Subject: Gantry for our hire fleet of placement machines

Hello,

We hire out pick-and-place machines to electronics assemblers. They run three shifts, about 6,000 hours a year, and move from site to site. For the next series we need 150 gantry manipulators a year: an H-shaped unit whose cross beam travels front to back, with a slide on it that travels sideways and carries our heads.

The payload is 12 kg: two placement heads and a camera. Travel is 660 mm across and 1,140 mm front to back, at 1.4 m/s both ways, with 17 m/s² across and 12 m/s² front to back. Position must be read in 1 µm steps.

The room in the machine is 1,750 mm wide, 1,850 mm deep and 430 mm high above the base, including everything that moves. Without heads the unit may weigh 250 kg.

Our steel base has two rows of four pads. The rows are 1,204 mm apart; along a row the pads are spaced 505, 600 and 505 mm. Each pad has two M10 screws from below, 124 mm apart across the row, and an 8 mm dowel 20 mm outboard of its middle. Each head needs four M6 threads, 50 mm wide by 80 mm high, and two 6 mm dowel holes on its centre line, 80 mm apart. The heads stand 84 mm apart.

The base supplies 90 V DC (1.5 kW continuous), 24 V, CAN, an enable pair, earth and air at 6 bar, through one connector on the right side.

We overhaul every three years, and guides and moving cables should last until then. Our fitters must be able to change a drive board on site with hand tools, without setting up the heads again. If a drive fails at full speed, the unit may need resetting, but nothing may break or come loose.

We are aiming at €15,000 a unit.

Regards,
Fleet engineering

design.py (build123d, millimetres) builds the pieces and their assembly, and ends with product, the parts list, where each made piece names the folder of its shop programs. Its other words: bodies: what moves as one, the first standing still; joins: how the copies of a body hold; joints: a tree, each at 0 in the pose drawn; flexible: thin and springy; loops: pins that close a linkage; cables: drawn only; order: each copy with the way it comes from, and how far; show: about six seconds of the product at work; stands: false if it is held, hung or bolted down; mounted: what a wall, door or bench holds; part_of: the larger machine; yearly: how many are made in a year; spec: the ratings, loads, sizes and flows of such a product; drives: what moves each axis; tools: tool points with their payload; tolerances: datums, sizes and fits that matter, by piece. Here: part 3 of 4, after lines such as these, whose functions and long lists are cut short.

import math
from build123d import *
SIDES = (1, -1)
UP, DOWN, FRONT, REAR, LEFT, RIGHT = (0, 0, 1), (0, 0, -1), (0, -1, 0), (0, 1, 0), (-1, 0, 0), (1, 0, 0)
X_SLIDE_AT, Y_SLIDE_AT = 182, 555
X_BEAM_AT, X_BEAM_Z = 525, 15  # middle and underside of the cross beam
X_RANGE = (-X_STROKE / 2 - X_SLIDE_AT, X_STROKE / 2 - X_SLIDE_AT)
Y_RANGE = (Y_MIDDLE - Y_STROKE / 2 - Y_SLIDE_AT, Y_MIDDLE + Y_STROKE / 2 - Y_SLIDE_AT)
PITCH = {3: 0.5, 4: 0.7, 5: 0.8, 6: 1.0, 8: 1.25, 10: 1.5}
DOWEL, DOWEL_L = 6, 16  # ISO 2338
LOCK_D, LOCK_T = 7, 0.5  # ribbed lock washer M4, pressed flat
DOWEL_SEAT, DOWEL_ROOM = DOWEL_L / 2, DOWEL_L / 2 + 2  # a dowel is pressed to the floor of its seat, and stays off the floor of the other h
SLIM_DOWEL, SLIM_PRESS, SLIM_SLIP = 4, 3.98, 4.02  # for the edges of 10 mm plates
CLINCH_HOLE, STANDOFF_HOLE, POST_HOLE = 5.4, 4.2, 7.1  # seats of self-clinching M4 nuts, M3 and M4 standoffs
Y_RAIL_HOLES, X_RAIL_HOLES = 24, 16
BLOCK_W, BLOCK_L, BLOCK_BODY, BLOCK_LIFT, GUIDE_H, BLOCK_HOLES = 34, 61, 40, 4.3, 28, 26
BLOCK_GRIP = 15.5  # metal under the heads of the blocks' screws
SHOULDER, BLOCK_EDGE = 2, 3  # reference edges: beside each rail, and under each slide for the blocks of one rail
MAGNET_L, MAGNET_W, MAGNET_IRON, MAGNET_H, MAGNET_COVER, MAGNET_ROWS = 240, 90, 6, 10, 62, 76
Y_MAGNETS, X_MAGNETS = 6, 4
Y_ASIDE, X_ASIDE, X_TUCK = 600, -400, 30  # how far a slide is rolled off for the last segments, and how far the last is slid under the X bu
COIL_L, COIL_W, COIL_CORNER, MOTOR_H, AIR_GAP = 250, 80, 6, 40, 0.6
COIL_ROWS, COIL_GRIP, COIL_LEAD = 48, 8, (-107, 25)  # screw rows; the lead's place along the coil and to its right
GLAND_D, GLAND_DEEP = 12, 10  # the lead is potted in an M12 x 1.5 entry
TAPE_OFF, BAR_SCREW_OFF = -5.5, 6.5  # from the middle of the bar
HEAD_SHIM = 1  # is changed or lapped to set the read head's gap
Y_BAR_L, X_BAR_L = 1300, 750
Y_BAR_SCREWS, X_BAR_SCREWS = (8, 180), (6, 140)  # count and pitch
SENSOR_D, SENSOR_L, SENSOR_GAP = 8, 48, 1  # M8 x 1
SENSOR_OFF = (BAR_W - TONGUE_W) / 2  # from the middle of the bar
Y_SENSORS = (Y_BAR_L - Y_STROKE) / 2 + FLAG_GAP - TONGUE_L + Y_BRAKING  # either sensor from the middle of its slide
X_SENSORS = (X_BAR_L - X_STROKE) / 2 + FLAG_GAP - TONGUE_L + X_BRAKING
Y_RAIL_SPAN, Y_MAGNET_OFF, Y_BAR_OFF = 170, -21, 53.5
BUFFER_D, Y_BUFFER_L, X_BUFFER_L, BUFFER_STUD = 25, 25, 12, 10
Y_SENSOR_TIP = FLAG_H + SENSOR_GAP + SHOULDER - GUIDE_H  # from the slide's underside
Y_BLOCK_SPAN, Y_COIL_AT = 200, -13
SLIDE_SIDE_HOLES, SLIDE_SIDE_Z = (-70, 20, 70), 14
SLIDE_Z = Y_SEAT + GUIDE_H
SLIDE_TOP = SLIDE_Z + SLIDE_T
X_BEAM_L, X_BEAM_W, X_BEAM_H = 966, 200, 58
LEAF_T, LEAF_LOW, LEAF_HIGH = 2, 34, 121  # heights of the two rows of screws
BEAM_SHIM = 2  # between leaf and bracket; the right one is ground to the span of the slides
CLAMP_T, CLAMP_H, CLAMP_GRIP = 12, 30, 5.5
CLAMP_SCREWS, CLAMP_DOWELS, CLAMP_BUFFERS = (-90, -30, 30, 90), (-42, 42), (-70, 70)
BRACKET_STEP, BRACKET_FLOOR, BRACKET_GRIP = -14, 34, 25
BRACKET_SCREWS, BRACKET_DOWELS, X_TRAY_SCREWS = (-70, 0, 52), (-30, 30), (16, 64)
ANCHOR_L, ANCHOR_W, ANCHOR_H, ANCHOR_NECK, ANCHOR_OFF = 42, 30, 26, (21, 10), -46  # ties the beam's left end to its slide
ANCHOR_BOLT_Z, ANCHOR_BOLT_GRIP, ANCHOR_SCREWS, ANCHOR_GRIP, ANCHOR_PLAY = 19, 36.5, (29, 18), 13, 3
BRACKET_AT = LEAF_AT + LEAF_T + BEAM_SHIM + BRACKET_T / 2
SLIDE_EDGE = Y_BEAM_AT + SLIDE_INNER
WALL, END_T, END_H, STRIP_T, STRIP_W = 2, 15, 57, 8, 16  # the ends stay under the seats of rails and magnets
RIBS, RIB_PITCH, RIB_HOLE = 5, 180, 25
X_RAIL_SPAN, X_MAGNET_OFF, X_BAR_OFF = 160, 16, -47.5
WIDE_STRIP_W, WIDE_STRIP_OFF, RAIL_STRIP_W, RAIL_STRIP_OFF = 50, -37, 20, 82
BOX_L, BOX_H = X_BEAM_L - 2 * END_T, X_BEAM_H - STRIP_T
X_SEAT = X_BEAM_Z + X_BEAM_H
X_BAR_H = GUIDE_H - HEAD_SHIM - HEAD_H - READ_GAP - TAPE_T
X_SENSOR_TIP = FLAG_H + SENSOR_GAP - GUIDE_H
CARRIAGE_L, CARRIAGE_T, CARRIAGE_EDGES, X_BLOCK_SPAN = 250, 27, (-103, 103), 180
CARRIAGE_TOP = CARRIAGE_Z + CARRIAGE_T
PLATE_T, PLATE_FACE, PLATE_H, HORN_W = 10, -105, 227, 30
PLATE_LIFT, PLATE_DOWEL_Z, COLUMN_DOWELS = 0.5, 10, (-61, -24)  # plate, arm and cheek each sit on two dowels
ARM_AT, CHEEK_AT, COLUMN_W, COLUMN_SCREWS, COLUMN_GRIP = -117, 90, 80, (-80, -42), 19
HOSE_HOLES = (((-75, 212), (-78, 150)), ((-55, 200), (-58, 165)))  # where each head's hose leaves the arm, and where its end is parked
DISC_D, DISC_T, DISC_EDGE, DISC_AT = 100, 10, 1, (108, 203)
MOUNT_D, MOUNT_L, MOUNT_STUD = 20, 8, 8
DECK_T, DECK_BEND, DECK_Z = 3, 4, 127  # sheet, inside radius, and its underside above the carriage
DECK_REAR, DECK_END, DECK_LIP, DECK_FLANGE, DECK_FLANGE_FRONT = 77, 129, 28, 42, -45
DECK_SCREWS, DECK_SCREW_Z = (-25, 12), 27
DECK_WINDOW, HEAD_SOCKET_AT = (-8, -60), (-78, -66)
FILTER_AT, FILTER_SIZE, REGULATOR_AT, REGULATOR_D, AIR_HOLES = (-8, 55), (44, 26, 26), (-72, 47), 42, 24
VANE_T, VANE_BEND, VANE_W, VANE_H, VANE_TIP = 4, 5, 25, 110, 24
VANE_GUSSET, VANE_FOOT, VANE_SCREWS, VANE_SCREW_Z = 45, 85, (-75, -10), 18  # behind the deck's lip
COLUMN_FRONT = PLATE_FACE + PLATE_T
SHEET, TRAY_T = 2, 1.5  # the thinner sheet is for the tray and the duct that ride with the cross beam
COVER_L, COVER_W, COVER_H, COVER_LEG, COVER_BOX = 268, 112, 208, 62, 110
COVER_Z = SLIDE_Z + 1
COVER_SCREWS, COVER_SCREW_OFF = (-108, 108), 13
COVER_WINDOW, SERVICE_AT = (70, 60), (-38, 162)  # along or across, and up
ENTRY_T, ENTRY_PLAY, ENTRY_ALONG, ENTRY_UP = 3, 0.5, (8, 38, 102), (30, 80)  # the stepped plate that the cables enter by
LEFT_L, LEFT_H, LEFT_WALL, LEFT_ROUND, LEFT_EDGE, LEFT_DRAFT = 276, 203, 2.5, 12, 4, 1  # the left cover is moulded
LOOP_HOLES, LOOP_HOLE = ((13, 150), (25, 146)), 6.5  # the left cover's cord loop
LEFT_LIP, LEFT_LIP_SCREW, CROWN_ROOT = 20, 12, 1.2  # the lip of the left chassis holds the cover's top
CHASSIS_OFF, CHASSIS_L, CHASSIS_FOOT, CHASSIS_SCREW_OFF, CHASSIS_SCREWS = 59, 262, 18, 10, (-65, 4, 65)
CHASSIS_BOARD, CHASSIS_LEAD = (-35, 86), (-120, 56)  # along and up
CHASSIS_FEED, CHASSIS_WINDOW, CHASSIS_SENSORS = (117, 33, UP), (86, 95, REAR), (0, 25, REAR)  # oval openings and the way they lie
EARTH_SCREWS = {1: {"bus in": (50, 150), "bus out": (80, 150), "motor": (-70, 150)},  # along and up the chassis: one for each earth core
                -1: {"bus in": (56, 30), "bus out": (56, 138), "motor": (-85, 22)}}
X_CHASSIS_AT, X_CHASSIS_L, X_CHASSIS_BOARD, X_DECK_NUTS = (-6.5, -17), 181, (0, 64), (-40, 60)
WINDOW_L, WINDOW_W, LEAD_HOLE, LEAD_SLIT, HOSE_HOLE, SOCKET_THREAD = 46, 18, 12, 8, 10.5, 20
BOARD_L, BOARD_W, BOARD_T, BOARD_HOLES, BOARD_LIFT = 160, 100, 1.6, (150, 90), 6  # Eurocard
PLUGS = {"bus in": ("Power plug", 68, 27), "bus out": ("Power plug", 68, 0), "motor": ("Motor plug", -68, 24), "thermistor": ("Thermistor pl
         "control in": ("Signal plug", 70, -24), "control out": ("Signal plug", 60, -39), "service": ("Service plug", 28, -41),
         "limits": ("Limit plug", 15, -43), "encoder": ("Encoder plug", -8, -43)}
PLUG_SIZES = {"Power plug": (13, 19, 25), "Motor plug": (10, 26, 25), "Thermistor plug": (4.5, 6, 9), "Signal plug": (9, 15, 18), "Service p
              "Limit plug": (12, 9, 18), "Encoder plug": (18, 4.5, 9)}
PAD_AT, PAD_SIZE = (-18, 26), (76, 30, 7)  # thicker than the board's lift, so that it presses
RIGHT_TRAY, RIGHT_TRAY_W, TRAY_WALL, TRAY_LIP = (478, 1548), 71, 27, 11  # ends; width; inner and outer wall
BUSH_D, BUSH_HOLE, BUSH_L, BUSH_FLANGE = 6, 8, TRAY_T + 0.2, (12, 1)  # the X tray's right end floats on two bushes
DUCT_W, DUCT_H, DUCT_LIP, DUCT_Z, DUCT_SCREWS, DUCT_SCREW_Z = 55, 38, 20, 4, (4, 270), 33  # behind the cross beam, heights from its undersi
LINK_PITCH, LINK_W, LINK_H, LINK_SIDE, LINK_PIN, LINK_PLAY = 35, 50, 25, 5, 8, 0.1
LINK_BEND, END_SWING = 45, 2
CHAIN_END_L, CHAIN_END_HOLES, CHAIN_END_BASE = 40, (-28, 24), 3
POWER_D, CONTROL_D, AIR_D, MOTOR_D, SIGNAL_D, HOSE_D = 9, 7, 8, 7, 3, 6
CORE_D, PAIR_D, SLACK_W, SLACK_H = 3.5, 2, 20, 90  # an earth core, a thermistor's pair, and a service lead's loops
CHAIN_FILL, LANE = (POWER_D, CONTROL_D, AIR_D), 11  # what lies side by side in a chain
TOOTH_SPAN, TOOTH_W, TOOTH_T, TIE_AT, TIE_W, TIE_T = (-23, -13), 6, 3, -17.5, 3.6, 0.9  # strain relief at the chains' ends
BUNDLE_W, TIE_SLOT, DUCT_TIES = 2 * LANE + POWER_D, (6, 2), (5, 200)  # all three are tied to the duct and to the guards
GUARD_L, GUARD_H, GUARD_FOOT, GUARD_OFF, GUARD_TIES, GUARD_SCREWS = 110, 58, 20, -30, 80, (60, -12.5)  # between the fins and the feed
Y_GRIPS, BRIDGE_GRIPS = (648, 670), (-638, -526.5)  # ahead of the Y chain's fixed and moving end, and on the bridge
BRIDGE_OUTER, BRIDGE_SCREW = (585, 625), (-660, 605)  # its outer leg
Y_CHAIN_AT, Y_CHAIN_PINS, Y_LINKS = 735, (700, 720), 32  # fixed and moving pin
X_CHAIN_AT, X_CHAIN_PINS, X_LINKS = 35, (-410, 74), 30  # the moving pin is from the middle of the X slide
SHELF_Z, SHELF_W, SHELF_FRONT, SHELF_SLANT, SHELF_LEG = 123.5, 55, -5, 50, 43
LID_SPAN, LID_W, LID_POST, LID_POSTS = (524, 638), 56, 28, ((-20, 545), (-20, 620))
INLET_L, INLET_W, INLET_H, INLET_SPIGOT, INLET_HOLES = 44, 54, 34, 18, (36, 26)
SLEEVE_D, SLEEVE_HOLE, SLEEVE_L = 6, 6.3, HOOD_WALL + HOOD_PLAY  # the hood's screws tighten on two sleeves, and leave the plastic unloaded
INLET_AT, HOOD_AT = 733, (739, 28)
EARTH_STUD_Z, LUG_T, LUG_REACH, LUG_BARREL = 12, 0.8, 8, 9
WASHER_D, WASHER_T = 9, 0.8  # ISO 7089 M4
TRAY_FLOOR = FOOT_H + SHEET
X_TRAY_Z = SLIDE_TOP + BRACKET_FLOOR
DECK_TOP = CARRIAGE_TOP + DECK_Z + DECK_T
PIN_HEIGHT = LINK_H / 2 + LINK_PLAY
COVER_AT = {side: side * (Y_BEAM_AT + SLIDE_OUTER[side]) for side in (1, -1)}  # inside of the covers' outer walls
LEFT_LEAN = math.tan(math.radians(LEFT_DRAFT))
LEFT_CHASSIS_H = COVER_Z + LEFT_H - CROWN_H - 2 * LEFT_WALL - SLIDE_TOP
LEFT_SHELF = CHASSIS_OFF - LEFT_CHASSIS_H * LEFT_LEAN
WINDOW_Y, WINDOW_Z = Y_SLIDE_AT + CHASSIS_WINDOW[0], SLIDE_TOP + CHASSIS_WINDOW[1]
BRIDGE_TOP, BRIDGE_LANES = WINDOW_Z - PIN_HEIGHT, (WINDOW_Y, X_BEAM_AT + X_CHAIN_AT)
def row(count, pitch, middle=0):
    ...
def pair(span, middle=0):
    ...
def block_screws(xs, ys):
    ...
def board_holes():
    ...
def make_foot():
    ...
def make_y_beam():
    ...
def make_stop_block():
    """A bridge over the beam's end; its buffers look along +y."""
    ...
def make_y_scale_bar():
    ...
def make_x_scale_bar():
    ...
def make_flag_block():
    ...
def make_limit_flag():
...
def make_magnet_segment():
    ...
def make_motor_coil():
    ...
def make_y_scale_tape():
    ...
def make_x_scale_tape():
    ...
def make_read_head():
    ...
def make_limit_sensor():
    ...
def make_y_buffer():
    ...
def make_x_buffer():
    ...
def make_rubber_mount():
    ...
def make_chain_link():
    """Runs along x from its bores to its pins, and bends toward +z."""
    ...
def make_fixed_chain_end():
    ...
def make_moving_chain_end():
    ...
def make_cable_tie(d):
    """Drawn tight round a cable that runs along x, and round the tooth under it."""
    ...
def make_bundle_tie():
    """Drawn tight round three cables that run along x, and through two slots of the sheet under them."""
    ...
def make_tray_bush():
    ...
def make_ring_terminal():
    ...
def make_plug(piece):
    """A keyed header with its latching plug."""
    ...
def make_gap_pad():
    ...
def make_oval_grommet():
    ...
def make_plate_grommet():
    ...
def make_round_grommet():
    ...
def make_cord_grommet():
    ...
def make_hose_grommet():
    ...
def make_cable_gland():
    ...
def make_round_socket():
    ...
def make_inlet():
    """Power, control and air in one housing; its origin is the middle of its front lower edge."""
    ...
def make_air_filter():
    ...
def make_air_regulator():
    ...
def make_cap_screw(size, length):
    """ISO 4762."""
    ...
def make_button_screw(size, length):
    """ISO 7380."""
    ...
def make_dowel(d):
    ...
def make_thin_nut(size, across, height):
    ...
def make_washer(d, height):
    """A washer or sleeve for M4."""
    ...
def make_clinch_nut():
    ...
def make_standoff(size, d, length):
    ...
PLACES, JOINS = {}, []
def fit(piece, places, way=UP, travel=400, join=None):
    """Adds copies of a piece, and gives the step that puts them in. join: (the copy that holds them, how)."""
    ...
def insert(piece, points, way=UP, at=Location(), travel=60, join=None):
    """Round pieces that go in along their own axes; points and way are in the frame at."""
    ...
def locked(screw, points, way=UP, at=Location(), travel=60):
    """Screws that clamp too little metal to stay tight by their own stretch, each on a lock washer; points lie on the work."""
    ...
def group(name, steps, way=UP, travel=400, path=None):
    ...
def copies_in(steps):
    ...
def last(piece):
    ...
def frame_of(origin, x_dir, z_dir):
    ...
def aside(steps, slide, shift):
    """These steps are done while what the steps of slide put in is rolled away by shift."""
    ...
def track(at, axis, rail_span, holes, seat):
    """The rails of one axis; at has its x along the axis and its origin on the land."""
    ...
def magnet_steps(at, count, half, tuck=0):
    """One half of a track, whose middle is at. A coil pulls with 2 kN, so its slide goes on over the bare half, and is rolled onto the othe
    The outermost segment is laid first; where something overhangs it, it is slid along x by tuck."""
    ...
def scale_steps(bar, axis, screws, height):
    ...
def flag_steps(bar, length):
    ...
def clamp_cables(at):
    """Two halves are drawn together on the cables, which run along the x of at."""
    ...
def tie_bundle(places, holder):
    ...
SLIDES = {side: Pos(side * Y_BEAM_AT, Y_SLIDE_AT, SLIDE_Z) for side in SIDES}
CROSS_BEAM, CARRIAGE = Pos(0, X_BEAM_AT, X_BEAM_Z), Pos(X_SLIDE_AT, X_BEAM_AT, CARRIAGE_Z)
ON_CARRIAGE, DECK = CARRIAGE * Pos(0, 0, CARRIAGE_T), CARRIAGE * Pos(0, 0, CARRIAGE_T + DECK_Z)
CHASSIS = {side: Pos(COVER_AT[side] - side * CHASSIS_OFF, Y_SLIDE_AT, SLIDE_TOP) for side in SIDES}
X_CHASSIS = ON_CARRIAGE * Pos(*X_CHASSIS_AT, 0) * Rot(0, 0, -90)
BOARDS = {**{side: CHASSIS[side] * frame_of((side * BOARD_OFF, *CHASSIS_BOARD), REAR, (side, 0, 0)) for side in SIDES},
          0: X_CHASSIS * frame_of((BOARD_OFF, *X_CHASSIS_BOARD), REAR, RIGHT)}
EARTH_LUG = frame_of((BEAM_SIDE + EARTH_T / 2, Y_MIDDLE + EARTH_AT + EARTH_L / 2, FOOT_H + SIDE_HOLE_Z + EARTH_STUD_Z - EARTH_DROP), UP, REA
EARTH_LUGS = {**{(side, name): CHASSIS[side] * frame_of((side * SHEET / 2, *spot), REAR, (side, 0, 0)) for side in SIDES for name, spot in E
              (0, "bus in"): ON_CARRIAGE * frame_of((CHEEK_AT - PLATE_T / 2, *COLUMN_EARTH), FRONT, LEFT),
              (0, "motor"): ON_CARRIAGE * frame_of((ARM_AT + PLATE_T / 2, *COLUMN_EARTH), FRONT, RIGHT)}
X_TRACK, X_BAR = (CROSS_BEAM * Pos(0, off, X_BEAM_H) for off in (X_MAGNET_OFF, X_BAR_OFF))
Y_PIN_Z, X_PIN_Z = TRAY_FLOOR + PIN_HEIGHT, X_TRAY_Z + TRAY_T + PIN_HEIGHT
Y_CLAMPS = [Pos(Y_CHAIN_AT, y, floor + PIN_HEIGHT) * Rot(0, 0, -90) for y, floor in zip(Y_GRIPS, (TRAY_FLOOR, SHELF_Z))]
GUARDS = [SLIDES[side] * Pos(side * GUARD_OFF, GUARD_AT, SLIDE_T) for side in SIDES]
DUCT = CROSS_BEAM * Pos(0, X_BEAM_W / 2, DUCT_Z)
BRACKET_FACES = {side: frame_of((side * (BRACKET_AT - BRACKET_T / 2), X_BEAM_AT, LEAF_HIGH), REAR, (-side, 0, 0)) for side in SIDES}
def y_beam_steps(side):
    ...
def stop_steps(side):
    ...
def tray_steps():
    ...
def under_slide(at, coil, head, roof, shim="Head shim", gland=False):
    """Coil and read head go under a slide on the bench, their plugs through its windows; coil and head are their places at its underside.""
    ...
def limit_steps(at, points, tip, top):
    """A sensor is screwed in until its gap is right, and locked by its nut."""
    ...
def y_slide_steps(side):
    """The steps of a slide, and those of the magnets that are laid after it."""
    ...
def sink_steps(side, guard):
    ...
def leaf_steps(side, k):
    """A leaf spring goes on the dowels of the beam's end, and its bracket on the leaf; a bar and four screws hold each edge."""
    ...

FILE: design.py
def cross_beam_steps():
    """It is built on the bench with both brackets, and is set down on the dowels of the slides."""
    at, shell, top = CROSS_BEAM, ("Beam shell-1", "weld"), CROSS_BEAM * Pos(0, 0, BOX_H)
    duct_screws = lambda off: [(x, X_BEAM_W / 2 + off, DUCT_SCREW_Z) for x in row(*DUCT_SCREWS)]
    bench = [fit("Beam shell", [at]),
             insert("Clinch nut", duct_screws(-WALL), FRONT, at, join=("Beam shell-1", "press")),
             fit("Beam rib", [at * frame_of((x - WALL / 2, 0, BOX_H / 2), REAR, RIGHT) for x in row(RIBS, RIB_PITCH)], DOWN, 70, shell),
             fit("Beam floor", [at], DOWN, 70, shell),
             fit("Wide strip", [top * Pos(0, WIDE_STRIP_OFF, 0)], join=shell),
             fit("Track strip", [top * Pos(0, X_MAGNET_OFF + MAGNET_ROWS / 2, 0)], join=shell),
             fit("Rail strip", [top * Rot(0, 0, turn) * Pos(0, RAIL_STRIP_OFF, 0) for turn in (180, 0)], join=shell),
             *[fit("Beam end", [at * frame_of((side * BOX_L / 2, 0, 0), (0, side, 0), (side, 0, 0))], (side, 0, 0), 40, shell) for side in SIDES],
             *track(at * Pos(0, 0, X_BEAM_H), "X", X_RAIL_SPAN, X_RAIL_HOLES, 0),
             *scale_steps(X_BAR, "X", X_BAR_SCREWS, X_BAR_H), *magnet_steps(X_TRACK, X_MAGNETS, -1)]
    blocks = fit("Guide block", [CARRIAGE * Pos(x, y, -GUIDE_H) for x in pair(X_BLOCK_SPAN) for y in pair(X_RAIL_SPAN)], RIGHT, 450)
    bench += [blocks, *leaf_steps(1, 1), *leaf_steps(-1, 2), fit("Cable duct", [DUCT], REAR, 60), *locked("Button screw M4x8", duct_screws(TRAY_T), REAR, at)]
    anchor = Pos(-SLIDE_EDGE, X_BEAM_AT + ANCHOR_OFF, X_SEAT)
    return [*group("cross beam", bench, path=[[0, 0, 10], [0, -700, 0]]),
            insert("Screw M6x40", [(x, X_BEAM_AT + y, SLIDE_TOP + BRACKET_GRIP) for x in pair(2 * BRACKET_AT) for y in BRACKET_SCREWS], travel=100),
            {"put": fit("Beam anchor", [anchor])["put"], "path": [[ANCHOR_L, 0, 0], [0, 0, 100]]},
            insert("Screw M5x50", [(ANCHOR_BOLT_GRIP, 0, ANCHOR_BOLT_Z)], RIGHT, anchor),
            insert("Screw M4x20", [(ANCHOR_SCREWS[0], y, ANCHOR_GRIP) for y in pair(ANCHOR_SCREWS[1])], at=anchor, travel=80),
            *flag_steps(X_BAR, X_BAR_L),
            *[insert("X buffer", [(x, 0, BEAM_SHIM + LEAF_T + CLAMP_T) for x in CLAMP_BUFFERS], at=face, travel=25) for face in BRACKET_FACES.values()]], blocks


def controller_steps(piece, at, board, nuts, nut_way=DOWN, side=1, windows=(), leads=(), earths=()):
    """A chassis with its board, built on the bench and screwed down."""
    holder, out = f"{piece}-1", list(board.z_axis.direction)
    bench = [fit(piece, [at]),
             insert("Board standoff", [(x, y, -BOARD_LIFT - SHEET) for x, y in board_holes()], at=board, travel=80, join=(holder, "press")),
             insert("Clinch nut", nuts, nut_way, at, 12, (holder, "press"))]
    if earths:
        bench.append(insert("Clinch nut", [(-side * SHEET / 2, y, z) for y, z in earths], (-side, 0, 0), at, 30, (holder, "press")))
    for kind, places in (("Oval grommet", windows), ("Round grommet", [(y, z, REAR) for y, z in leads])):
        if places:
            bench.append(fit(kind, [at * frame_of((0, y, z), along, RIGHT) for y, z, along in places], out, 80, (holder, "snap")))
    bench.append(fit("Gap pad", [board * Pos(*PAD_AT, 0)], out, 80, (holder, "glue")))
    bench += group(f"{piece.lower()} board", [
        fit("Drive board", [board]),
        *[fit(kind, [board * Pos(x, y, BOARD_T)], out, 40, (last("Drive board"), "solder")) for kind, x, y in PLUGS.values()]], out, 80)
    bench.append(insert("Button screw M3x6", [(x, y, BOARD_T) for x, y in board_holes()], at=board))
    return [*group(piece.lower(), bench), *locked("Button screw M4x10", [(-side * CHASSIS_SCREW_OFF, y, SHEET) for y in CHASSIS_SCREWS], at=at, travel=200)]


def socket_steps(at, point, way, wall):
    behind = tuple(p - wall * w for p, w in zip(point, way))
    return [insert("Round socket", [point], way, at, 30), insert("Socket nut", [behind], tuple(-w for w in way), at, 25)]


def y_controller_steps():
    right, shelf = Pos(COVER_AT[1], Y_SLIDE_AT, COVER_Z), Pos(COVER_AT[1] + ENTRY_T, Y_SLIDE_AT, SHELF_Z)
    right_nuts = [(CHASSIS_OFF - COVER_SCREW_OFF, y, COVER_Z + COVER_H - 2 * SHEET - SLIDE_TOP) for y in COVER_SCREWS]
    left_nuts = [(SHEET - LEFT_SHELF, y, LEFT_CHASSIS_H - LEFT_LIP_SCREW) for y in COVER_SCREWS]
    return [*controller_steps("Right chassis", CHASSIS[1], BOARDS[1], right_nuts, DOWN, 1, [CHASSIS_FEED], [CHASSIS_LEAD], EARTH_SCREWS[1].values()),
            *controller_steps("Left chassis", CHASSIS[-1], BOARDS[-1], left_nuts, RIGHT, -1, [CHASSIS_FEED, CHASSIS_WINDOW, CHASSIS_SENSORS], [CHASSIS_LEAD],
                              EARTH_SCREWS[-1].values()),
            fit("Entry plate", [right], RIGHT, 80),
            fit("Plate grommet", [right * frame_of((ENTRY_T / 2, *COVER_WINDOW), REAR, RIGHT)], RIGHT, 30, ("Entry plate-1", "snap")),
            *group("chain bracket", [fit("Chain bracket", [shelf]),
                                     insert("Clinch nut", [(x, y, SHELF_Z - SHEET) for x, y in y_chain_nuts(1, Y_CHAIN_AT)], DOWN,
                                            join=("Chain bracket-1", "press"))], RIGHT, 80),
            insert("Button screw M4x12", [(ENTRY_T + SHEET, y, SLIDE_Z + SLIDE_SIDE_Z - COVER_Z) for y in SLIDE_SIDE_HOLES[1:]], RIGHT, right, 80)]


def cover_steps():
    """Both covers come down over the finished wiring."""
    right, left = (Pos(COVER_AT[side], Y_SLIDE_AT, COVER_Z) for side in SIDES)
    on_wall = lambda screws, off: [((z - WASHER_D / 4 - SLIDE_TOP + COVER_Z) * LEFT_LEAN - LEFT_WALL - off, y, z) for y, z in screws]
    low, high = left_cover_screws()
    return [*group("right cover", [fit("Right cover", [right]), *socket_steps(right, (SERVICE_AT[0], -COVER_L / 2, SERVICE_AT[1]), FRONT, SHEET)]),
            *locked("Button screw M4x8", [(-COVER_SCREW_OFF, y, COVER_H) for y in COVER_SCREWS], at=right),
            *locked("Button screw M4x10", [(SHEET, SLIDE_SIDE_HOLES[0], SLIDE_Z + SLIDE_SIDE_Z - COVER_Z)], RIGHT, right),
            fit("Left cover", [left]),
            insert("Cord grommet", [(x, (LEFT_WALL - LEFT_L) / 2 + z * LEFT_LEAN, z) for x, z in LOOP_HOLES], FRONT, left, 30, ("Left cover-1", "snap")),
            insert("Washer", on_wall(low + high, 0), LEFT, left),
            insert("Button screw M4x10", on_wall(low, WASHER_T), LEFT, left),
            insert("Button screw M4x8", on_wall(high, WASHER_T), LEFT, left)]


def carriage_steps(blocks):
    """The steps of the carriage, and those of the magnets that are laid after it."""
    columns = (ARM_AT, CHEEK_AT)
    bench = [fit("Carriage", [CARRIAGE]),
             *under_slide(CARRIAGE, Pos(0, X_MAGNET_OFF, 0), Pos(0, X_BAR_OFF + TAPE_OFF, 0), MOTOR_H - GUIDE_H),
             insert("Slim dowel", [(x, y, -DOWEL_SEAT) for x in columns for y in COLUMN_DOWELS], at=ON_CARRIAGE, join=("Carriage-1", "press")),
             fit("Arm", [ON_CARRIAGE * Pos(ARM_AT, 0, 0)]),
             insert("Hose grommet", [(ARM_AT, y, z) for hose in HOSE_HOLES for y, z in hose], LEFT, ON_CARRIAGE, 30, ("Arm-1", "snap")),
             fit("Cheek", [ON_CARRIAGE * Pos(CHEEK_AT, 0, 0)]),
             insert("Screw M5x30", [(x, y, -COLUMN_GRIP) for x in columns for y in COLUMN_SCREWS], DOWN, ON_CARRIAGE)]
    slide = [*group("carriage", bench),
             insert("Screw M4x20", [(x, y, BLOCK_GRIP) for x, y in block_screws(pair(X_BLOCK_SPAN), pair(X_RAIL_SPAN))], at=CARRIAGE, travel=280)]
    return slide, aside(magnet_steps(X_TRACK, X_MAGNETS, 1, X_TUCK), [blocks, *slide], (X_ASIDE, 0, 0))


def x_controller_steps():
    mount = ARM_AT - PLATE_T / 2
    return [*limit_steps(CARRIAGE, [(x, X_BAR_OFF + SENSOR_OFF) for x in pair(2 * X_SENSORS)], X_SENSOR_TIP, CARRIAGE_T),
            *controller_steps("X chassis", X_CHASSIS, BOARDS[0], [(COVER_SCREW_OFF, y, DECK_Z - SHEET) for y in X_DECK_NUTS]),
            insert("Rubber mount", [(mount, *DISC_AT)], LEFT, ON_CARRIAGE, 30),
            insert("Damper disc", [(mount - MOUNT_L, *DISC_AT)], LEFT, ON_CARRIAGE, 30)]


def head_plate_steps():
    """It shuts the X controller, after the wiring."""
    plate = ON_CARRIAGE * Pos(0, PLATE_FACE, 0)
    return [*group("head plate", [fit("Head plate", [plate]),
                                  insert("Slim dowel", [(x, 0, PLATE_DOWEL_Z) for x in (ARM_AT, CHEEK_AT)], REAR, plate, 30, ("Head plate-1", "press"))], FRONT, 60),
            insert("Screw M5x16", [(x, PLATE_T - 4.5, z) for x, z in head_plate_screws()], FRONT, plate)]


def earth_steps(*boards):
    """Each earth core ends in a ring under a screw of its own."""
    lugs = [lug for (board, _), lug in EARTH_LUGS.items() if board in boards]
    return [step for lug in lugs for step in (fit("Ring terminal", [lug], list(lug.z_axis.direction), 30), *locked("Button screw M4x8", [(0, 0, LUG_T)], at=lug, travel=30))]

def x_tray_steps():
    at = Pos(0, X_BEAM_AT, X_TRAY_Z)
    screws = [(x, X_BEAM_AT + y, X_TRAY_Z + z) for x, z in ((-BRACKET_AT, TRAY_T + SHEET), (BRACKET_AT, BUSH_L + BUSH_FLANGE[1])) for y in X_TRAY_SCREWS]
    return [*group("X tray", [fit("X tray", [at]),
                              insert("Clinch nut", [(x, y, 0) for x, y in chain_end_holes(X_CHAIN_PINS[0], X_CHAIN_AT)], DOWN, at, join=("X tray-1", "press"))],
                   path=[[0, 0, 50], [0, 300, 0]]),
            insert("Tray bush", [(BRACKET_AT, y, 0) for y in X_TRAY_SCREWS], at=at),
            *group("cable bridge", [fit("Cable bridge", [Location()]),
                                    insert("Clinch nut", [(x, y, BRIDGE_TOP - SHEET) for x, y in bridge_nuts()], DOWN, travel=100, join=("Cable bridge-1", "press"))]),
            *locked("Button screw M4x10", [*screws, (*BRIDGE_SCREW, SLIDE_TOP + SHEET)], travel=100)]


def feed_steps():
    """Between the chains the cables and the hose are clamped or tied all the way."""
    clamps = [Y_CLAMPS[1], *[Pos(x, y, WINDOW_Z) for x, y in zip(BRIDGE_GRIPS, BRIDGE_LANES)]]
    return [*[step for at in clamps for step in clamp_cables(at)],
            tie_bundle([DUCT * Pos(x, DUCT_W / 2, TRAY_T) for x in row(*DUCT_TIES)], "Cable duct-1"),
            *[tie_bundle([guard * frame_of((x, 0, CHASSIS_FEED[1]), RIGHT, REAR) for x in pair(GUARD_TIES)], f"Cable guard-{k + 1}") for k, guard in enumerate(GUARDS)]]


def deck_steps():
    held = ("Deck-1", "press")
    bench = [fit("Deck", [DECK]),
             insert("Clinch nut", [(x, y, 0) for x, y in chain_end_holes(X_CHAIN_PINS[1], X_CHAIN_AT)], DOWN, DECK, join=held),
             insert("Clinch nut", [(DECK_END + x, DECK_REAR - DECK_T, VANE_SCREW_Z) for x in VANE_SCREWS], FRONT, DECK, 180, held),
             fit("Plate grommet", [DECK * Pos(*DECK_WINDOW, DECK_T / 2)], UP, 60, ("Deck-1", "snap")),
             *socket_steps(DECK, (*HEAD_SOCKET_AT, DECK_T), UP, DECK_T),
             fit("Air filter", [DECK * Pos(*FILTER_AT, DECK_T)]),
             fit("Air regulator", [DECK * Pos(*REGULATOR_AT, DECK_T)]),
             *locked("Button screw M4x10", [(x, y, 0) for x, y in air_unit_holes()], DOWN, DECK),
             fit("Vane", [DECK * Pos(DECK_END, DECK_REAR, 0)], REAR, 60),
             insert("Button screw M4x10", [(DECK_END + x, DECK_REAR + VANE_T, VANE_SCREW_Z) for x in VANE_SCREWS], REAR, DECK)]
    return [*group("deck", bench),
            *locked("Button screw M4x10", [(CHEEK_AT, y, DECK_T) for y in COLUMN_SCREWS], at=DECK, travel=130),
            *locked("Button screw M4x8", [(X_CHASSIS_AT[0] + x, X_CHASSIS_AT[1] - COVER_SCREW_OFF, DECK_T) for x in X_DECK_NUTS], at=DECK, travel=130),
            *locked("Button screw M4x10", [(ARM_AT + PLATE_T / 2 + DECK_T, y, DECK_SCREW_Z) for y in DECK_SCREWS], RIGHT, DECK, 260)]


# ================================================================ energy chains
class Chain:
    """A chain that lies along the x of at, from its fixed pin at the origin, and rolls as its slide moves."""

    def __init__(self, joint, at, links, reach, height, travel, fixed_body, moving_body):
        self.joint, self.at, self.links, self.reach, self.radius = joint, at, links, reach, height / 2
        self.fixed_body, self.moving_body = fixed_body, moving_body
        self.rest = self.headings(0)
        self.first = next(k for k, heading in enumerate(self.headings(travel[0])) if heading > 1e-6)
        self.places = [at * Pos(x, 0, z) * Rot(0, -heading, 0) for (x, z), heading in zip(self.pins(0), self.rest)]

    def spot(self, run, loop):
        turn = min(max(run - loop, 0) / self.radius, math.pi)
        return min(run, loop) + self.radius * math.sin(turn) - max(run - loop - math.pi * self.radius, 0), self.radius * (1 - math.cos(turn))

    def pins(self, moved):
        loop = (self.links * LINK_PITCH + self.reach + moved - math.pi * self.radius) / 2
        for _ in range(6):
            run, pins = 0, [(0, 0)]
            for _ in range(self.links):
                for _ in range(5):
                    run += LINK_PITCH - math.dist(pins[-1], self.spot(run, loop))
                pins.append(self.spot(run, loop))
            loop += (self.reach + moved - pins[-1][0]) / 2
        return pins

    def headings(self, moved):
        pins = self.pins(moved)
        return [math.degrees(math.atan2(abs(b[1] - a[1]), b[0] - a[0])) for a, b in zip(pins, pins[1:])]

    def body(self, k):
        return self.fixed_body if k < self.first else f"{self.joint} link {k + 1}"

    def pivot(self, k):
        return f"{self.joint} pin {k}"

    def pose(self, moved):
        """The angles of the pins; the last one follows from the slide."""
        now = self.headings(moved)
        return {self.pivot(k): round(now[k] - now[k - 1] - self.rest[k] + self.rest[k - 1], 4) for k in range(self.first, self.links - 1)}

    def joints(self):
        axis, bends = list(-self.at.y_axis.direction), [0] + [b - a for a, b in zip(self.rest, self.rest[1:])]
        return [{"name": self.pivot(k), "type": "hinge", "on": self.body(k - 1), "moves": self.body(k), "at": list(self.places[k].position), "axis": axis,
                 "range": [round(-END_SWING * (k == self.links - 1) - bends[k], 4), round(LINK_BEND - bends[k], 4)], "limp": True} for k in range(self.first, self.links)]

    def loop(self):
        return {"between": [self.moving_body, self.body(self.links - 1)],
                "at": list((self.at * Pos(self.reach, 0, 2 * self.radius)).position), "axis": list(-self.at.y_axis.direction)}

    def end_steps(self, piece, place, hand):
        """The steps that screw an end down, and those that tie the cables to it. hand: the way in which the lanes are counted."""
        screws = [(x, y, CHAIN_END_BASE - PIN_HEIGHT) for x, y in chain_end_holes(0, 0)]
        end = [fit(piece, [place], UP, 40), insert("Button screw M4x8", screws, at=place, travel=40)]
        ties = [fit(f"Cable tie {d}", [place * Pos(TIE_AT, hand * y, 0)], join=(last(piece), "tie")) for d, y in zip(CHAIN_FILL, row(len(CHAIN_FILL), LANE))]
        return end, [{"put": tie["put"], "in_place": "tied"} for tie in ties]

    def steps(self, hand):
        """The steps of the fixed end, of the moving end, and of the links, which snap together."""
        self.names = fit("Chain link", self.places)["put"]
        return (self.end_steps("Fixed chain end", self.at, hand), self.end_steps("Moving chain end", self.at * Pos(self.reach, 0, 2 * self.radius), hand),
                [{"put": [name], "in_place": "opened"} for name in self.names])

    def through(self, lane):
        """A cable's points in the links."""
        middles = [place * Pos(LINK_PITCH / 2, lane, 0) for place in self.places]
        return [[self.body(k), [round(v, 2) for v in m.position], [round(v, 4) for v in m.x_axis.direction]] for k, m in enumerate(middles) if k >= self.first - 1]


Y_CHAIN = Chain("y", Pos(Y_CHAIN_AT, Y_CHAIN_PINS[0], Y_PIN_Z) * Rot(0, 0, 90), Y_LINKS, Y_CHAIN_PINS[1] - Y_CHAIN_PINS[0], SHELF_Z - TRAY_FLOOR, Y_RANGE, "frame", "gantry")
X_CHAIN = Chain("x", Pos(X_CHAIN_PINS[0], X_BEAM_AT + X_CHAIN_AT, X_PIN_Z), X_LINKS, X_SLIDE_AT + X_CHAIN_PINS[1] - X_CHAIN_PINS[0],
                DECK_TOP - X_TRAY_Z - TRAY_T, X_RANGE, "gantry", "x slide")


def assembly_plan():
    """The order of assembly, and the copies of each body."""
    beams = [*y_beam_steps(1), *y_beam_steps(-1), *tray_steps()]
    (right, right_magnets), (left, left_magnets) = y_slide_steps(1), y_slide_steps(-1)
    cross_beam, x_blocks = cross_beam_steps()
    sinks, stops = [step for side, guard in zip(SIDES, GUARDS) for step in sink_steps(side, guard)], [*stop_steps(1), *stop_steps(-1)]
    (carriage, x_magnets), x_controller, x_tray = carriage_steps(x_blocks), x_controller_steps(), x_tray_steps()
    (y_fixed, frame_ties), (y_moving, y_ties), y_links = Y_CHAIN.steps(-1)
    (x_fixed, tray_ties), (x_moving, x_ties), x_links = X_CHAIN.steps(1)
    deck, controllers = deck_steps(), y_controller_steps()
    y_finish, x_finish = feed_steps() + earth_steps(*SIDES) + cover_steps(), earth_steps(0) + head_plate_steps()
    gantry = right + left + cross_beam + sinks + x_magnets + x_tray + controllers + y_finish + y_moving + y_ties + x_fixed + tray_ties
    bodies = {"frame": [], "gantry": [name for name in copies_in(gantry) if name not in x_blocks["put"]],
              "x slide": copies_in([x_blocks] + carriage + x_controller + deck + x_moving + x_ties + x_finish)}
    for chain in (Y_CHAIN, X_CHAIN):
        for k, name in enumerate(chain.names):
            bodies.setdefault(chain.body(k), []).append(name)
    return (beams + y_fixed + right + right_magnets + left + left_magnets + cross_beam + sinks + stops + carriage + x_magnets + x_controller + x_tray + x_fixed
            + deck + x_moving + controllers + y_moving + y_links + x_links + frame_ties + y_ties + tray_ties + x_ties + y_finish + x_finish), bodies


ORDER, BODIES = assembly_plan()


# ================================================================ cables
def run(body, corners, d):
    """A cable's points along straight lines from corner to corner, with bends of three diameters."""
    corners = [Vector(corner) for corner in corners]
    ways = [(b - a).normalized() for a, b in zip(corners, corners[1:])]
    points = [(corners[0], ways[0])]
    for corner, before, after in zip(corners[1:], ways, ways[1:]):
        reach = 3 * d * math.tan(math.radians(before.get_angle(after)) / 2)
        points += [(corner - before * reach, before), (corner + after * reach, after)]
    points.append((corners[-1], ways[-1]))
    points = [p for k, p in enumerate(points) if k == 0 or (p[0] - points[k - 1][0]).length > 2]
    return [[body, [round(v, 2) for v in point], [round(v, 4) for v in way]] for point, way in points]


def cable(d, *runs, finish="black rubber"):
    return {"d": d, "finish": finish, "through": [point for points in runs for point in points]}


def at_plug(board, name, way):
    """Where a cable meets a plug; way is the plug's side, in the board's own frame."""
    piece, x, y = PLUGS[name]
    size = PLUG_SIZES[piece]
    return (BOARDS[board] * Pos(x + way[0] * size[0] / 2, y + way[1] * size[1] / 2, BOARD_T + size[2] - 5 * (1 - way[2]))).position


def point(at, x, y, z):
    return (at * Pos(x, y, z)).position


ENTRY_Y, ENTRY_Z = Y_SLIDE_AT + COVER_WINDOW[0], SHELF_Z + PIN_HEIGHT
FEED_Y, FEED_Z = Y_SLIDE_AT + CHASSIS_FEED[0], SLIDE_TOP + CHASSIS_FEED[1]
WEB = {side: COVER_AT[side] - side * CHASSIS_OFF for side in SIDES}
DECK_RUN = DECK_TOP + PIN_HEIGHT
AIR, EARTH = "#d0d4d8 plastic", "#7a8a50 plastic"


def y_chain_run(lane):
    x = Y_CHAIN_AT + lane
    return run("frame", [(x, RIGHT_TRAY[0] + INLET_L, Y_PIN_Z), (x, Y_CHAIN_PINS[0], Y_PIN_Z)], 0) + Y_CHAIN.through(-lane)


def through_duct(k, d):
    """From one chassis along its guard, down into the duct, and up to the other. k: 0 power, 1 control, 2 air."""
    x, z = SLIDE_EDGE - (3 - k) * LANE, FEED_Z + (1 - k) * LANE
    lane, floor = X_BEAM_AT + (X_BEAM_W + DUCT_W) / 2 + (k - 1) * LANE, X_BEAM_Z + DUCT_Z + TRAY_T + d / 2
    half = [(x, FEED_Y, z), (x, lane, floor)]
    return half + [(-x, y, z) for x, y, z in reversed(half)]


def into_x_chain(k):
    """From the left chassis over the bridge, through its two clamps, to the fixed end of the X chain."""
    (rear, front), (first, second), stagger = (lane + (k - 1) * LANE for lane in BRIDGE_LANES), BRIDGE_GRIPS, (k - 1) * 6
    return [(first + 29 + stagger, rear, WINDOW_Z), (second - 29 + stagger, front, WINDOW_Z), (second + 20, front, WINDOW_Z),
            (X_CHAIN_PINS[0] - CHAIN_END_L - 10, front, X_PIN_Z), (X_CHAIN_PINS[0], front, X_PIN_Z)]


def bus_cables(d, kind, k):
    """Inlet to right controller, on to the left one, and through the X chain to the X controller. k: 0 power, 1 control."""
    lane, entry, feed = (k - 1) * LANE, ENTRY_Y + (1 - k) * LANE, FEED_Z + (1 - k) * LANE
    right_in, right_out, left_in, left_out = (at_plug(side, f"{kind} {way}", RIGHT) for side in SIDES for way in ("in", "out"))
    x_in, down = at_plug(0, f"{kind} in", LEFT), point(DECK, DECK_WINDOW[0] + 6 - LANE * k, DECK_WINDOW[1], 0)
    x, y = Y_CHAIN_AT + lane, X_BEAM_AT + X_CHAIN_AT + lane
    rise = [(WEB[1] + 22, entry, ENTRY_Z), (WEB[1] + 22, entry, right_in.Z)] if k == 0 else [(COVER_AT[1] - 14, entry, ENTRY_Z)]
    back = [(WEB[-1] - 28, FEED_Y, feed), (left_in.X, left_in.Y + 32, left_in.Z)] if k == 0 else [
        (WEB[-1] - 40, FEED_Y, feed), (WEB[-1] - 44, FEED_Y, left_in.Z + 4), (WEB[-1] - 44, left_in.Y + 30, left_in.Z)]
    return [cable(d, y_chain_run(lane), run("gantry", [(x, Y_CHAIN_PINS[1], ENTRY_Z), (x, entry, ENTRY_Z), *rise, right_in], d)),
            cable(d, run("gantry", [right_out, (WEB[1] + 48, right_out.Y + 30, right_out.Z + 12 * k), (WEB[1] + 40 + 10 * k, FEED_Y, feed), *through_duct(k, d), *back, left_in], d)),
            cable(d, run("gantry", [left_out, *[left_out + Vector(-4, 34, 0)] * k, (WEB[-1] - 30, WINDOW_Y + lane, WINDOW_Z), *into_x_chain(k)], d),
                  X_CHAIN.through(lane),
                  run("x slide", [(X_SLIDE_AT + X_CHAIN_PINS[1], y, DECK_RUN), (down.X, y, DECK_RUN), (down.X, down.Y, DECK_RUN + 22), (down.X, down.Y, x_in.Z), x_in], d))]


def air_hoses():
    x, y, entry, feed = Y_CHAIN_AT + LANE, X_BEAM_AT + X_CHAIN_AT + LANE, ENTRY_Y - LANE, FEED_Z - LANE
    filter_in, filter_out = (point(DECK, end, FILTER_AT[1] - 5, DECK_T + PIN_HEIGHT) for end in pair(FILTER_SIZE[0], FILTER_AT[0])[::-1])
    hoses = [cable(AIR_D, y_chain_run(LANE),
                   run("gantry", [(x, Y_CHAIN_PINS[1], ENTRY_Z), (x, entry, ENTRY_Z), (WEB[1] + 30, entry, ENTRY_Z - 2), (WEB[1] + 28, FEED_Y, feed), *through_duct(2, AIR_D),
                                  (WEB[-1] - 51, FEED_Y, feed), (WEB[-1] - 51, WINDOW_Y + LANE, WINDOW_Z), *into_x_chain(2)], AIR_D),
                   X_CHAIN.through(LANE), run("x slide", [(X_SLIDE_AT + X_CHAIN_PINS[1] + x, y, DECK_RUN) for x in (0, TOOTH_SPAN[0])] + [filter_in], AIR_D), finish=AIR),
             cable(AIR_D, run("x slide", [filter_out, (X_SLIDE_AT + REGULATOR_AT[0] + REGULATOR_D / 2, filter_out.Y, filter_out.Z)], AIR_D), finish=AIR)]
    for k, ((y0, z0), (y1, z1)) in enumerate(HOSE_HOLES):  # one to each head; without heads their ends are parked in the arm
        out, low, start = ARM_AT - 112 + 22 * k, DECK_Z + DECK_T + PIN_HEIGHT, REGULATOR_AT[0] + 8 - 12 * k
        corners = [(start, REGULATOR_AT[1] - REGULATOR_D / 2 + 1, low), (start, -8, low), (start, y0, z0), (ARM_AT - 22, y0, z0), (ARM_AT - 62, y0, z0 + 24 - 36 * k),
                   (out, y0 - 12, z0 - 40), (out, y1 - 12, z1 - 62 + 10 * k), (ARM_AT - 34, y1, z1), (ARM_AT, y1, z1)]
        hoses.append(cable(HOSE_D, run("x slide", [point(ON_CARRIAGE, *corner) for corner in corners], HOSE_D), finish=("#6e7073 plastic", "black rubber")[k]))
    return hoses


def y_slide_leads(side):
    """Motor, read head and limit sensors of a Y slide; on the left they pass the chassis through grommets."""
    coil = point(SLIDES[side], side * Y_MAGNET_OFF + COIL_LEAD[1], Y_COIL_AT + COIL_LEAD[0], MOTOR_H + SHOULDER - GUIDE_H - GLAND_DEEP)
    head = point(SLIDES[side], side * (Y_BAR_OFF + TAPE_OFF + 2), 0, -HEAD_SHIM)
    sensors = [point(SLIDES[side], side * (Y_BAR_OFF + SENSOR_OFF), y, Y_SENSOR_TIP + SENSOR_L) for y in pair(2 * Y_SENSORS)]
    lead_z, low, motor = SLIDE_TOP + CHASSIS_LEAD[1], SLIDE_TOP + CHASSIS_SENSORS[1], at_plug(side, "motor", FRONT if side > 0 else LEFT)
    lead = [coil, (coil.X, coil.Y, lead_z), (motor.X + 8 * (side < 0), coil.Y, lead_z), motor]
    if side > 0:
        encoder, limits = at_plug(side, "encoder", FRONT), at_plug(side, "limits", FRONT)
        ways = [[head, (head.X, head.Y, SLIDE_TOP + 12), (encoder.X, encoder.Y, SLIDE_TOP + 16), encoder],
                *[[s, (s.X, s.Y, low), (limits.X, limits.Y + off, low), limits + Vector(0, off, 0)] for s, off in zip(sensors, (-2, 2))]]
    else:
        encoder, limits, out = at_plug(side, "encoder", UP), at_plug(side, "limits", UP), COVER_AT[side] + 14
        ways = [[head, (head.X, head.Y, low), (out, head.Y, low), (out, encoder.Y, encoder.Z), encoder],
                *[[s, (s.X, s.Y, low), (s.X - 30, head.Y + 5 * off, low), (out + 4, head.Y + 5 * off, low), (out + 4, limits.Y + off, limits.Z), limits + Vector(0, off, 0)]
                  for s, off in zip(sensors, (-2, 2))]]
    return [cable(MOTOR_D, run("gantry", lead, MOTOR_D), finish="#c8c8c8 plastic"), *[cable(SIGNAL_D, run("gantry", way, SIGNAL_D)) for way in ways]]


def x_slide_leads():
    coil = point(CARRIAGE, COIL_LEAD[0], X_MAGNET_OFF - COIL_LEAD[1], MOTOR_H - GUIDE_H - GLAND_DEEP)
    head = point(CARRIAGE, 0, X_BAR_OFF + TAPE_OFF + 2, -HEAD_SHIM)
    motor, encoder, limits, heads = at_plug(0, "motor", FRONT), at_plug(0, "encoder", UP), at_plug(0, "limits", UP), at_plug(0, "control out", UP)
    socket, front = point(DECK, *HEAD_SOCKET_AT, DECK_T - 14), X_BEAM_AT + COLUMN_FRONT + 12
    leads = [[head, (head.X, head.Y, CARRIAGE_TOP + 6), (encoder.X, head.Y - 4, encoder.Z + 3), encoder]]
    for x in pair(2 * X_SENSORS):
        sensor, end = point(CARRIAGE, x, X_BAR_OFF + SENSOR_OFF, X_SENSOR_TIP + SENSOR_L), limits + Vector(math.copysign(2, x), 0, 0)
        leads.append([sensor, (sensor.X, sensor.Y, sensor.Z + 12), (sensor.X, front + 12, sensor.Z + 12), (end.X, front + 12, end.Z), end])
    return [cable(MOTOR_D, run("x slide", [coil, (coil.X, coil.Y, CARRIAGE_TOP - 6), (coil.X, motor.Y, CARRIAGE_TOP + 37), motor], MOTOR_D), finish="#c8c8c8 plastic"),
            cable(HOSE_D, run("x slide", [heads, (heads.X, front, heads.Z), (socket.X + 50, front, heads.Z + 30), (socket.X, socket.Y, socket.Z - 14), socket], HOSE_D)),
            *[cable(SIGNAL_D, run("x slide", lead, SIGNAL_D)) for lead in leads]]


def loose_cores():
    """Where a bus cable or a motor lead ends, its earth core goes on to its ring, and the thermistor's pair to its plug."""
    ends = [(board, name, point(lug, LUG_REACH, 0, LUG_BARREL), lug.z_axis.direction, CORE_D, EARTH) for (board, name), lug in EARTH_LUGS.items()]
    ends += [(board, "motor", at_plug(board, "thermistor", UP), at.z_axis.direction, PAIR_D, "black rubber") for board, at in BOARDS.items()]
    cores = []
    for board, name, end, way, d, finish in ends:
        start, out = at_plug(board, name, UP), BOARDS[board].z_axis.direction
        start += (end - start - out * out.dot(end - start)).normalized() * 4
        over = start + out * (3 * d + 4)
        cores.append(cable(d, run("gantry" if board else "x slide", [start, over, end + way * max(5 * d, way.dot(over - end) * way.dot(out)), end], d), finish=finish))
    return cores


def slack(x, y, top, loops):
    """Loops that hang in the plane x, from y forward."""
    return [(x, y - SLACK_W * (2 * k + step), top - drop) for k in range(loops) for step, drop in ((0, 0), (0, SLACK_H), (1, SLACK_H), (1, 0))]


def other_leads():
    """The earth lead, and the service leads of the Y controllers, whose slack lets each cover be lifted right off before the plug is drawn.
    The left one is parked in its cover as a loop"""
    socket, right, left = Vector(COVER_AT[1] + SERVICE_AT[0], Y_SLIDE_AT - COVER_L / 2 + 14, COVER_Z + SERVICE_AT[1]), at_plug(1, "service", UP), at_plug(-1, "service", UP)
    (x0, z0), (x1, z1) = [(COVER_AT[-1] + x, COVER_Z + z) for x, z in LOOP_HOLES]
    face, stud = Y_SLIDE_AT - LEFT_L / 2 + LEFT_WALL, point(EARTH_LUG, LUG_REACH, 0, LUG_BARREL)
    right_wall, left_wall = COVER_AT[1] - 6, COVER_AT[-1] + 7
    return [cable(SIGNAL_D, run("gantry", [right, (right_wall, right.Y, right.Z), (right_wall, right.Y, socket.Z), *slack(right_wall, right.Y - SLACK_W, socket.Z, 2),
                                           (socket.X, socket.Y + 10, socket.Z), socket], SIGNAL_D)),
            cable(SIGNAL_D, run("gantry", [left, (left_wall, left.Y, left.Z), *slack(left_wall, left.Y - SLACK_W, left.Z, 2), (x0, face + 20, z0), (x0, face - 12, z0),
                                           (x0 - 8, face - 72, z0), (x1 + 4, face - 72, z1 - 10), (x1, face - 12, z1), (x1, face + 6, z1)], SIGNAL_D)),
            cable(4, run("frame", [stud, (stud.X, stud.Y + 40, stud.Z), (stud.X - 1, RIGHT_TRAY[0] - 20, TRAY_FLOOR + 22), (stud.X - 1, RIGHT_TRAY[0] + 14, TRAY_FLOOR + 22),
                                   (INLET_AT - INLET_W / 2, RIGHT_TRAY[0] + 26, TRAY_FLOOR + 22)], 4), finish=EARTH)]


def move(start, end, seconds):
    count = math.ceil(4 * max(abs(b - a) for a, b in zip(start, end)) / LINK_PITCH)
    clock = [math.acos(1 - 2 * k / count) / math.pi * seconds for k in range(count + 1)]
    places = [[round(a + (b - a) * k / count, 2) for a, b in zip(start, end)] for k in range(1, count + 1)]
    return [{"move": {"x": x, "y": y, **X_CHAIN.pose(x), **Y_CHAIN.pose(y)}, "seconds": round(t1 - t0, 4), "steady": True}
            for (x, y), t0, t1 in zip(places, clock, clock[1:])]


def show():
    home, pick, lay = (0, 0), (X_RANGE[0], Y_RANGE[0]), (X_RANGE[1], Y_RANGE[1])
    return move(home, pick, 1.5) + move(pick, lay, 2.6) + move(lay, home, 1.9)


# ================================================================ assembly
def copies(piece, shape):
    return [place * shape for place in PLACES[piece]]


if __name__ == "__main__":
    assembly = Compound(children=[
        *copies("Foot", make_foot()),  # Foot
        *copies("Y beam", make_y_beam()),  # Y beam
        *copies("Stop block", make_stop_block()),  # Stop block
        *copies("Y scale bar", make_y_scale_bar()),  # Y scale bar
        *copies("X scale bar", make_x_scale_bar()),  # X scale bar
        *copies("Flag block", make_flag_block()),  # Flag block
        *copies("Limit flag", make_limit_flag()),  # Limit flag
        *copies("Head shim", make_head_shim()),  # Head shim
        *copies("Long head shim", make_long_head_shim()),  # Long head shim
        *copies("Earth block", make_earth_block()),  # Earth block
        *copies("Right slide", make_right_slide()),  # Right slide
        *copies("Left slide", make_left_slide()),  # Left slide
        *copies("Heat sink", make_heat_sink()),  # Heat sink
        *copies("Beam bracket", make_beam_bracket()),  # Beam bracket
        *copies("Leaf spring", make_leaf_spring()),  # Leaf spring
        *copies("Beam shim", make_beam_shim()),  # Beam shim
        *copies("Beam anchor", make_beam_anchor()),  # Beam anchor
        *copies("Clamp bar", make_clamp_bar()),  # Clamp bar
        *copies("Beam shell", make_beam_shell()),  # Beam shell
        *copies("Beam floor", make_beam_floor()),  # Beam floor
        *copies("Beam rib", make_beam_rib()),  # Beam rib
        *copies("Beam end", make_beam_end()),  # Beam end
        *copies("Rail strip", make_rail_strip()),  # Rail strip
        *copies("Track strip", make_track_strip()),  # Track strip
        *copies("Wide strip", make_wide_strip()),  # Wide strip
        *copies("Carriage", make_carriage()),  # Carriage
        *copies("Head plate", make_head_plate()),  # Head plate
        *copies("Arm", make_arm()),  # Arm
        *copies("Cheek", make_cheek()),  # Cheek
        *copies("Deck", make_deck()),  # Deck
        *copies("Vane", make_vane()),  # Vane
        *copies("Damper disc", make_damper_disc()),  # Damper disc
        *copies("Right chassis", make_right_chassis()),  # Right chassis
        *copies("Left chassis", make_left_chassis()),  # Left chassis
        *copies("X chassis", make_x_chassis()),  # X chassis
        *copies("Drive board", make_drive_board()),  # Drive board
        *copies("Entry plate", make_entry_plate()),  # Entry plate
        *copies("Right cover", make_right_cover()),  # Right cover
        *copies("Left cover", make_left_cover()),  # Left cover
        *copies("Right tray", make_right_tray()),  # Right tray
        *copies("Left tray", make_left_tray()),  # Left tray
        *copies("X tray", make_x_tray()),  # X tray
        *copies("Cable duct", make_cable_duct()),  # Cable duct
        *copies("Cable guard", make_cable_guard()),  # Cable guard
        *copies("Cable bridge", make_cable_bridge()),  # Cable bridge
        *copies("Cable clamp", make_cable_clamp()),  # Cable clamp
        *copies("Duct lid", make_duct_lid()),  # Duct lid
        *copies("Chain bracket", make_chain_bracket()),  # Chain bracket
        *copies("Inlet hood", make_inlet_hood()),  # Inlet hood
        *copies("Y rail", make_y_rail()),  # Y rail
        *copies("X rail", make_x_rail()),  # X rail
        *copies("Guide block", make_guide_block()),  # Guide block
        *copies("Magnet segment", make_magnet_segment()),  # Magnet segment
        *copies("Motor coil", make_motor_coil()),  # Motor coil
        *copies("Y scale tape", make_y_scale_tape()),  # Y scale tape
        *copies("X scale tape", make_x_scale_tape()),  # X scale tape
        *copies("Read head", make_read_head()),  # Read head
        *copies("Limit sensor", make_limit_sensor()),  # Limit sensor
        *copies("Y buffer", make_y_buffer()),  # Y buffer
        *copies("X buffer", make_x_buffer()),  # X buffer
        *copies("Rubber mount", make_rubber_mount()),  # Rubber mount
        *copies("Chain link", make_chain_link()),  # Chain link
        *copies("Fixed chain end", make_fixed_chain_end()),  # Fixed chain end
        *copies("Moving chain end", make_moving_chain_end()),  # Moving chain end
        *copies("Cable tie 9", make_cable_tie(POWER_D)),  # Cable tie 9
        *copies("Cable tie 7", make_cable_tie(CONTROL_D)),  # Cable tie 7
        *copies("Cable tie 8", make_cable_tie(AIR_D)),  # Cable tie 8
        *copies("Bundle tie", make_bundle_tie()),  # Bundle tie
        *copies("Tray bush", make_tray_bush()),  # Tray bush
        *copies("Ring terminal", make_ring_terminal()),  # Ring terminal
        *copies("Power plug", make_plug("Power plug")),  # Power plug
        *copies("Motor plug", make_plug("Motor plug")),  # Motor plug
        *copies("Thermistor plug", make_plug("Thermistor plug")),  # Thermistor plug
        *copies("Signal plug", make_plug("Signal plug")),  # Signal plug
        *copies("Service plug", make_plug("Service plug")),  # Service plug
        *copies("Limit plug", make_plug("Limit plug")),  # Limit plug
        *copies("Encoder plug", make_plug("Encoder plug")),  # Encoder plug
        *copies("Gap pad", make_gap_pad()),  # Gap pad
        *copies("Oval grommet", make_oval_grommet()),  # Oval grommet
        *copies("Plate grommet", make_plate_grommet()),  # Plate grommet
        *copies("Cord grommet", make_cord_grommet()),  # Cord grommet
        *copies("Round grommet", make_round_grommet()),  # Round grommet
        *copies("Hose grommet", make_hose_grommet()),  # Hose grommet
        *copies("Cable gland", make_cable_gland()),  # Cable gland
        *copies("Round socket", make_round_socket()),  # Round socket
        *copies("Inlet", make_inlet()),  # Inlet
        *copies("Air filter", make_air_filter()),  # Air filter
        *copies("Air regulator", make_air_regulator()),  # Air regulator
        *copies("Dowel", make_dowel(DOWEL)),  # Dowel
        *copies("Slim dowel", make_dowel(SLIM_DOWEL)),  # Slim dowel
        *copies("Washer", make_washer(WASHER_D, WASHER_T)),  # Washer
        *copies("Lock washer", make_washer(LOCK_D, LOCK_T)),  # Lock washer

        *copies("Hood sleeve", make_washer(SLEEVE_D, SLEEVE_L)),  # Hood sleeve
        *copies("Clinch nut", make_clinch_nut()),  # Clinch nut
        *copies("Screw M3x20", make_cap_screw(3, 20)),  # Screw M3x20
        *copies("Screw M4x16", make_cap_screw(4, 16)),  # Screw M4x16
        *copies("Screw M4x20", make_cap_screw(4, 20)),  # Screw M4x20
        *copies("Screw M5x16", make_cap_screw(5, 16)),  # Screw M5x16
        *copies("Screw M5x30", make_cap_screw(5, 30)),  # Screw M5x30
        *copies("Screw M5x50", make_cap_screw(5, 50)),  # Screw M5x50
        *copies("Screw M6x16", make_cap_screw(6, 16)),  # Screw M6x16
        *copies("Screw M6x20", make_cap_screw(6, 20)),  # Screw M6x20
        *copies("Screw M6x40", make_cap_screw(6, 40)),  # Screw M6x40
        *copies("Screw M6x50", make_cap_screw(6, 50)),  # Screw M6x50
        *copies("Screw M8x35", make_cap_screw(8, 35)),  # Screw M8x35
        *copies("Button screw M3x6", make_button_screw(3, 6)),  # Button screw M3x6
        *copies("Button screw M4x8", make_button_screw(4, 8)),  # Button screw M4x8
        *copies("Button screw M4x10", make_button_screw(4, 10)),  # Button screw M4x10
        *copies("Button screw M4x12", make_button_screw(4, 12)),  # Button screw M4x12
        *copies("Button screw M4x30", make_button_screw(4, 30)),  # Button screw M4x30
        *copies("Button screw M5x12", make_button_screw(5, 12)),  # Button screw M5x12
        *copies("Sensor nut", make_thin_nut(SENSOR_D, 13, 4)),  # Sensor nut
        *copies("Socket nut", make_thin_nut(SOCKET_THREAD, 30, 10)),  # Socket nut
        *copies("Board standoff", make_standoff(3, STANDOFF_HOLE, SHEET + BOARD_LIFT)),  # Board standoff
        *copies("Lid post", make_standoff(4, POST_HOLE, LID_POST)),  # Lid post
    ])


def made(folder, material, finish):
    return {"folder": folder, "material": material, "finish": finish}


def bought(name, material, finish, grams, threads=()):
    return {"bought": name, "material": material, "finish": finish, "grams": grams, **({"threads": list(threads)} if threads else {})}


def thread(d, start, end, male=False, pitch=None):
    return {"male": male, "d": d, "pitch": pitch or PITCH[d], "from": list(start), "to": list(end)}


def motor(coil):
    """A coil and the magnet segment under it."""
    gaps = [(segment.position - PLACES["Motor coil"][coil - 1].position).length for segment in PLACES["Magnet segment"]]
    return [f"Magnet segment-{gaps.index(min(gaps)) + 1}", f"Motor coil-{coil}"]


BLACK, DARK, GREY, LIGHT = "#2b2b2d anodised", "#55565a paint", "#77787b paint", "#94969a paint"
BRIGHT, ZINC, STEEL = "aluminium", "zinc steel", "bearing steel 100Cr6"
GUIDE = "profile rail linear guide size 15, C 14.7 kN, no preload"
MOTOR = "iron-core linear motor 272 N rated, 615 N peak, 46 N/A, 1.06 ohm a phase, 90 V, with thermistor"
ENCODER = "exposed optical linear encoder, 20 um steel tape, 1 um, 5 V"
CHAIN = "energy chain 25 x 50, pitch 35"
DRIVE = {"rated": 272, "peak": 615, "speed": 1400}
STUD = thread(6, (0, 0, 0), (0, 0, -BUFFER_STUD), True)

product = {
    "name": "H-drive gantry manipulator",
    "yearly": 150,
    "part_of": "pick-and-place machine",
    "stands": False,
    "mounted": [f"Foot-{k + 1}" for k in range(len(PLACES["Foot"]))],
    "pieces": {
        "Foot": made("foot", "mild steel S235", GREY),
        "Y beam": made("y_beam", "mild steel S235", GREY),
        "Stop block": made("stop_block", "aluminium 6061-T6", DARK),
        "Y scale bar": made("y_scale_bar", "mild steel S235", ZINC),
        "X scale bar": made("x_scale_bar", "mild steel S235", ZINC),
        "Flag block": made("flag_block", "aluminium 6061-T6", BRIGHT),
        "Limit flag": made("limit_flag", "galvanised steel DX51D", ZINC),
        "Head shim": made("head_shim", "stainless steel 304", "stainless steel"),
        "Long head shim": made("long_head_shim", "stainless steel 304", "stainless steel"),
        "Earth block": made("earth_block", "mild steel S235", ZINC),
        "Right slide": made("right_slide", "aluminium 6061-T6", DARK),
        "Left slide": made("left_slide", "aluminium 6061-T6", DARK),
        "Heat sink": made("heat_sink", "aluminium 6063-T6", BLACK),
        "Beam bracket": made("beam_bracket", "aluminium 6061-T6", BLACK),
        "Leaf spring": made("leaf_spring", "spring steel", "blackened steel"),
        "Beam shim": made("beam_shim", "steel DC01", "blackened steel"),
        "Beam anchor": made("beam_anchor", "mild steel S235", "blackened steel"),
        "Clamp bar": made("clamp_bar", "mild steel S235", "blackened steel"),
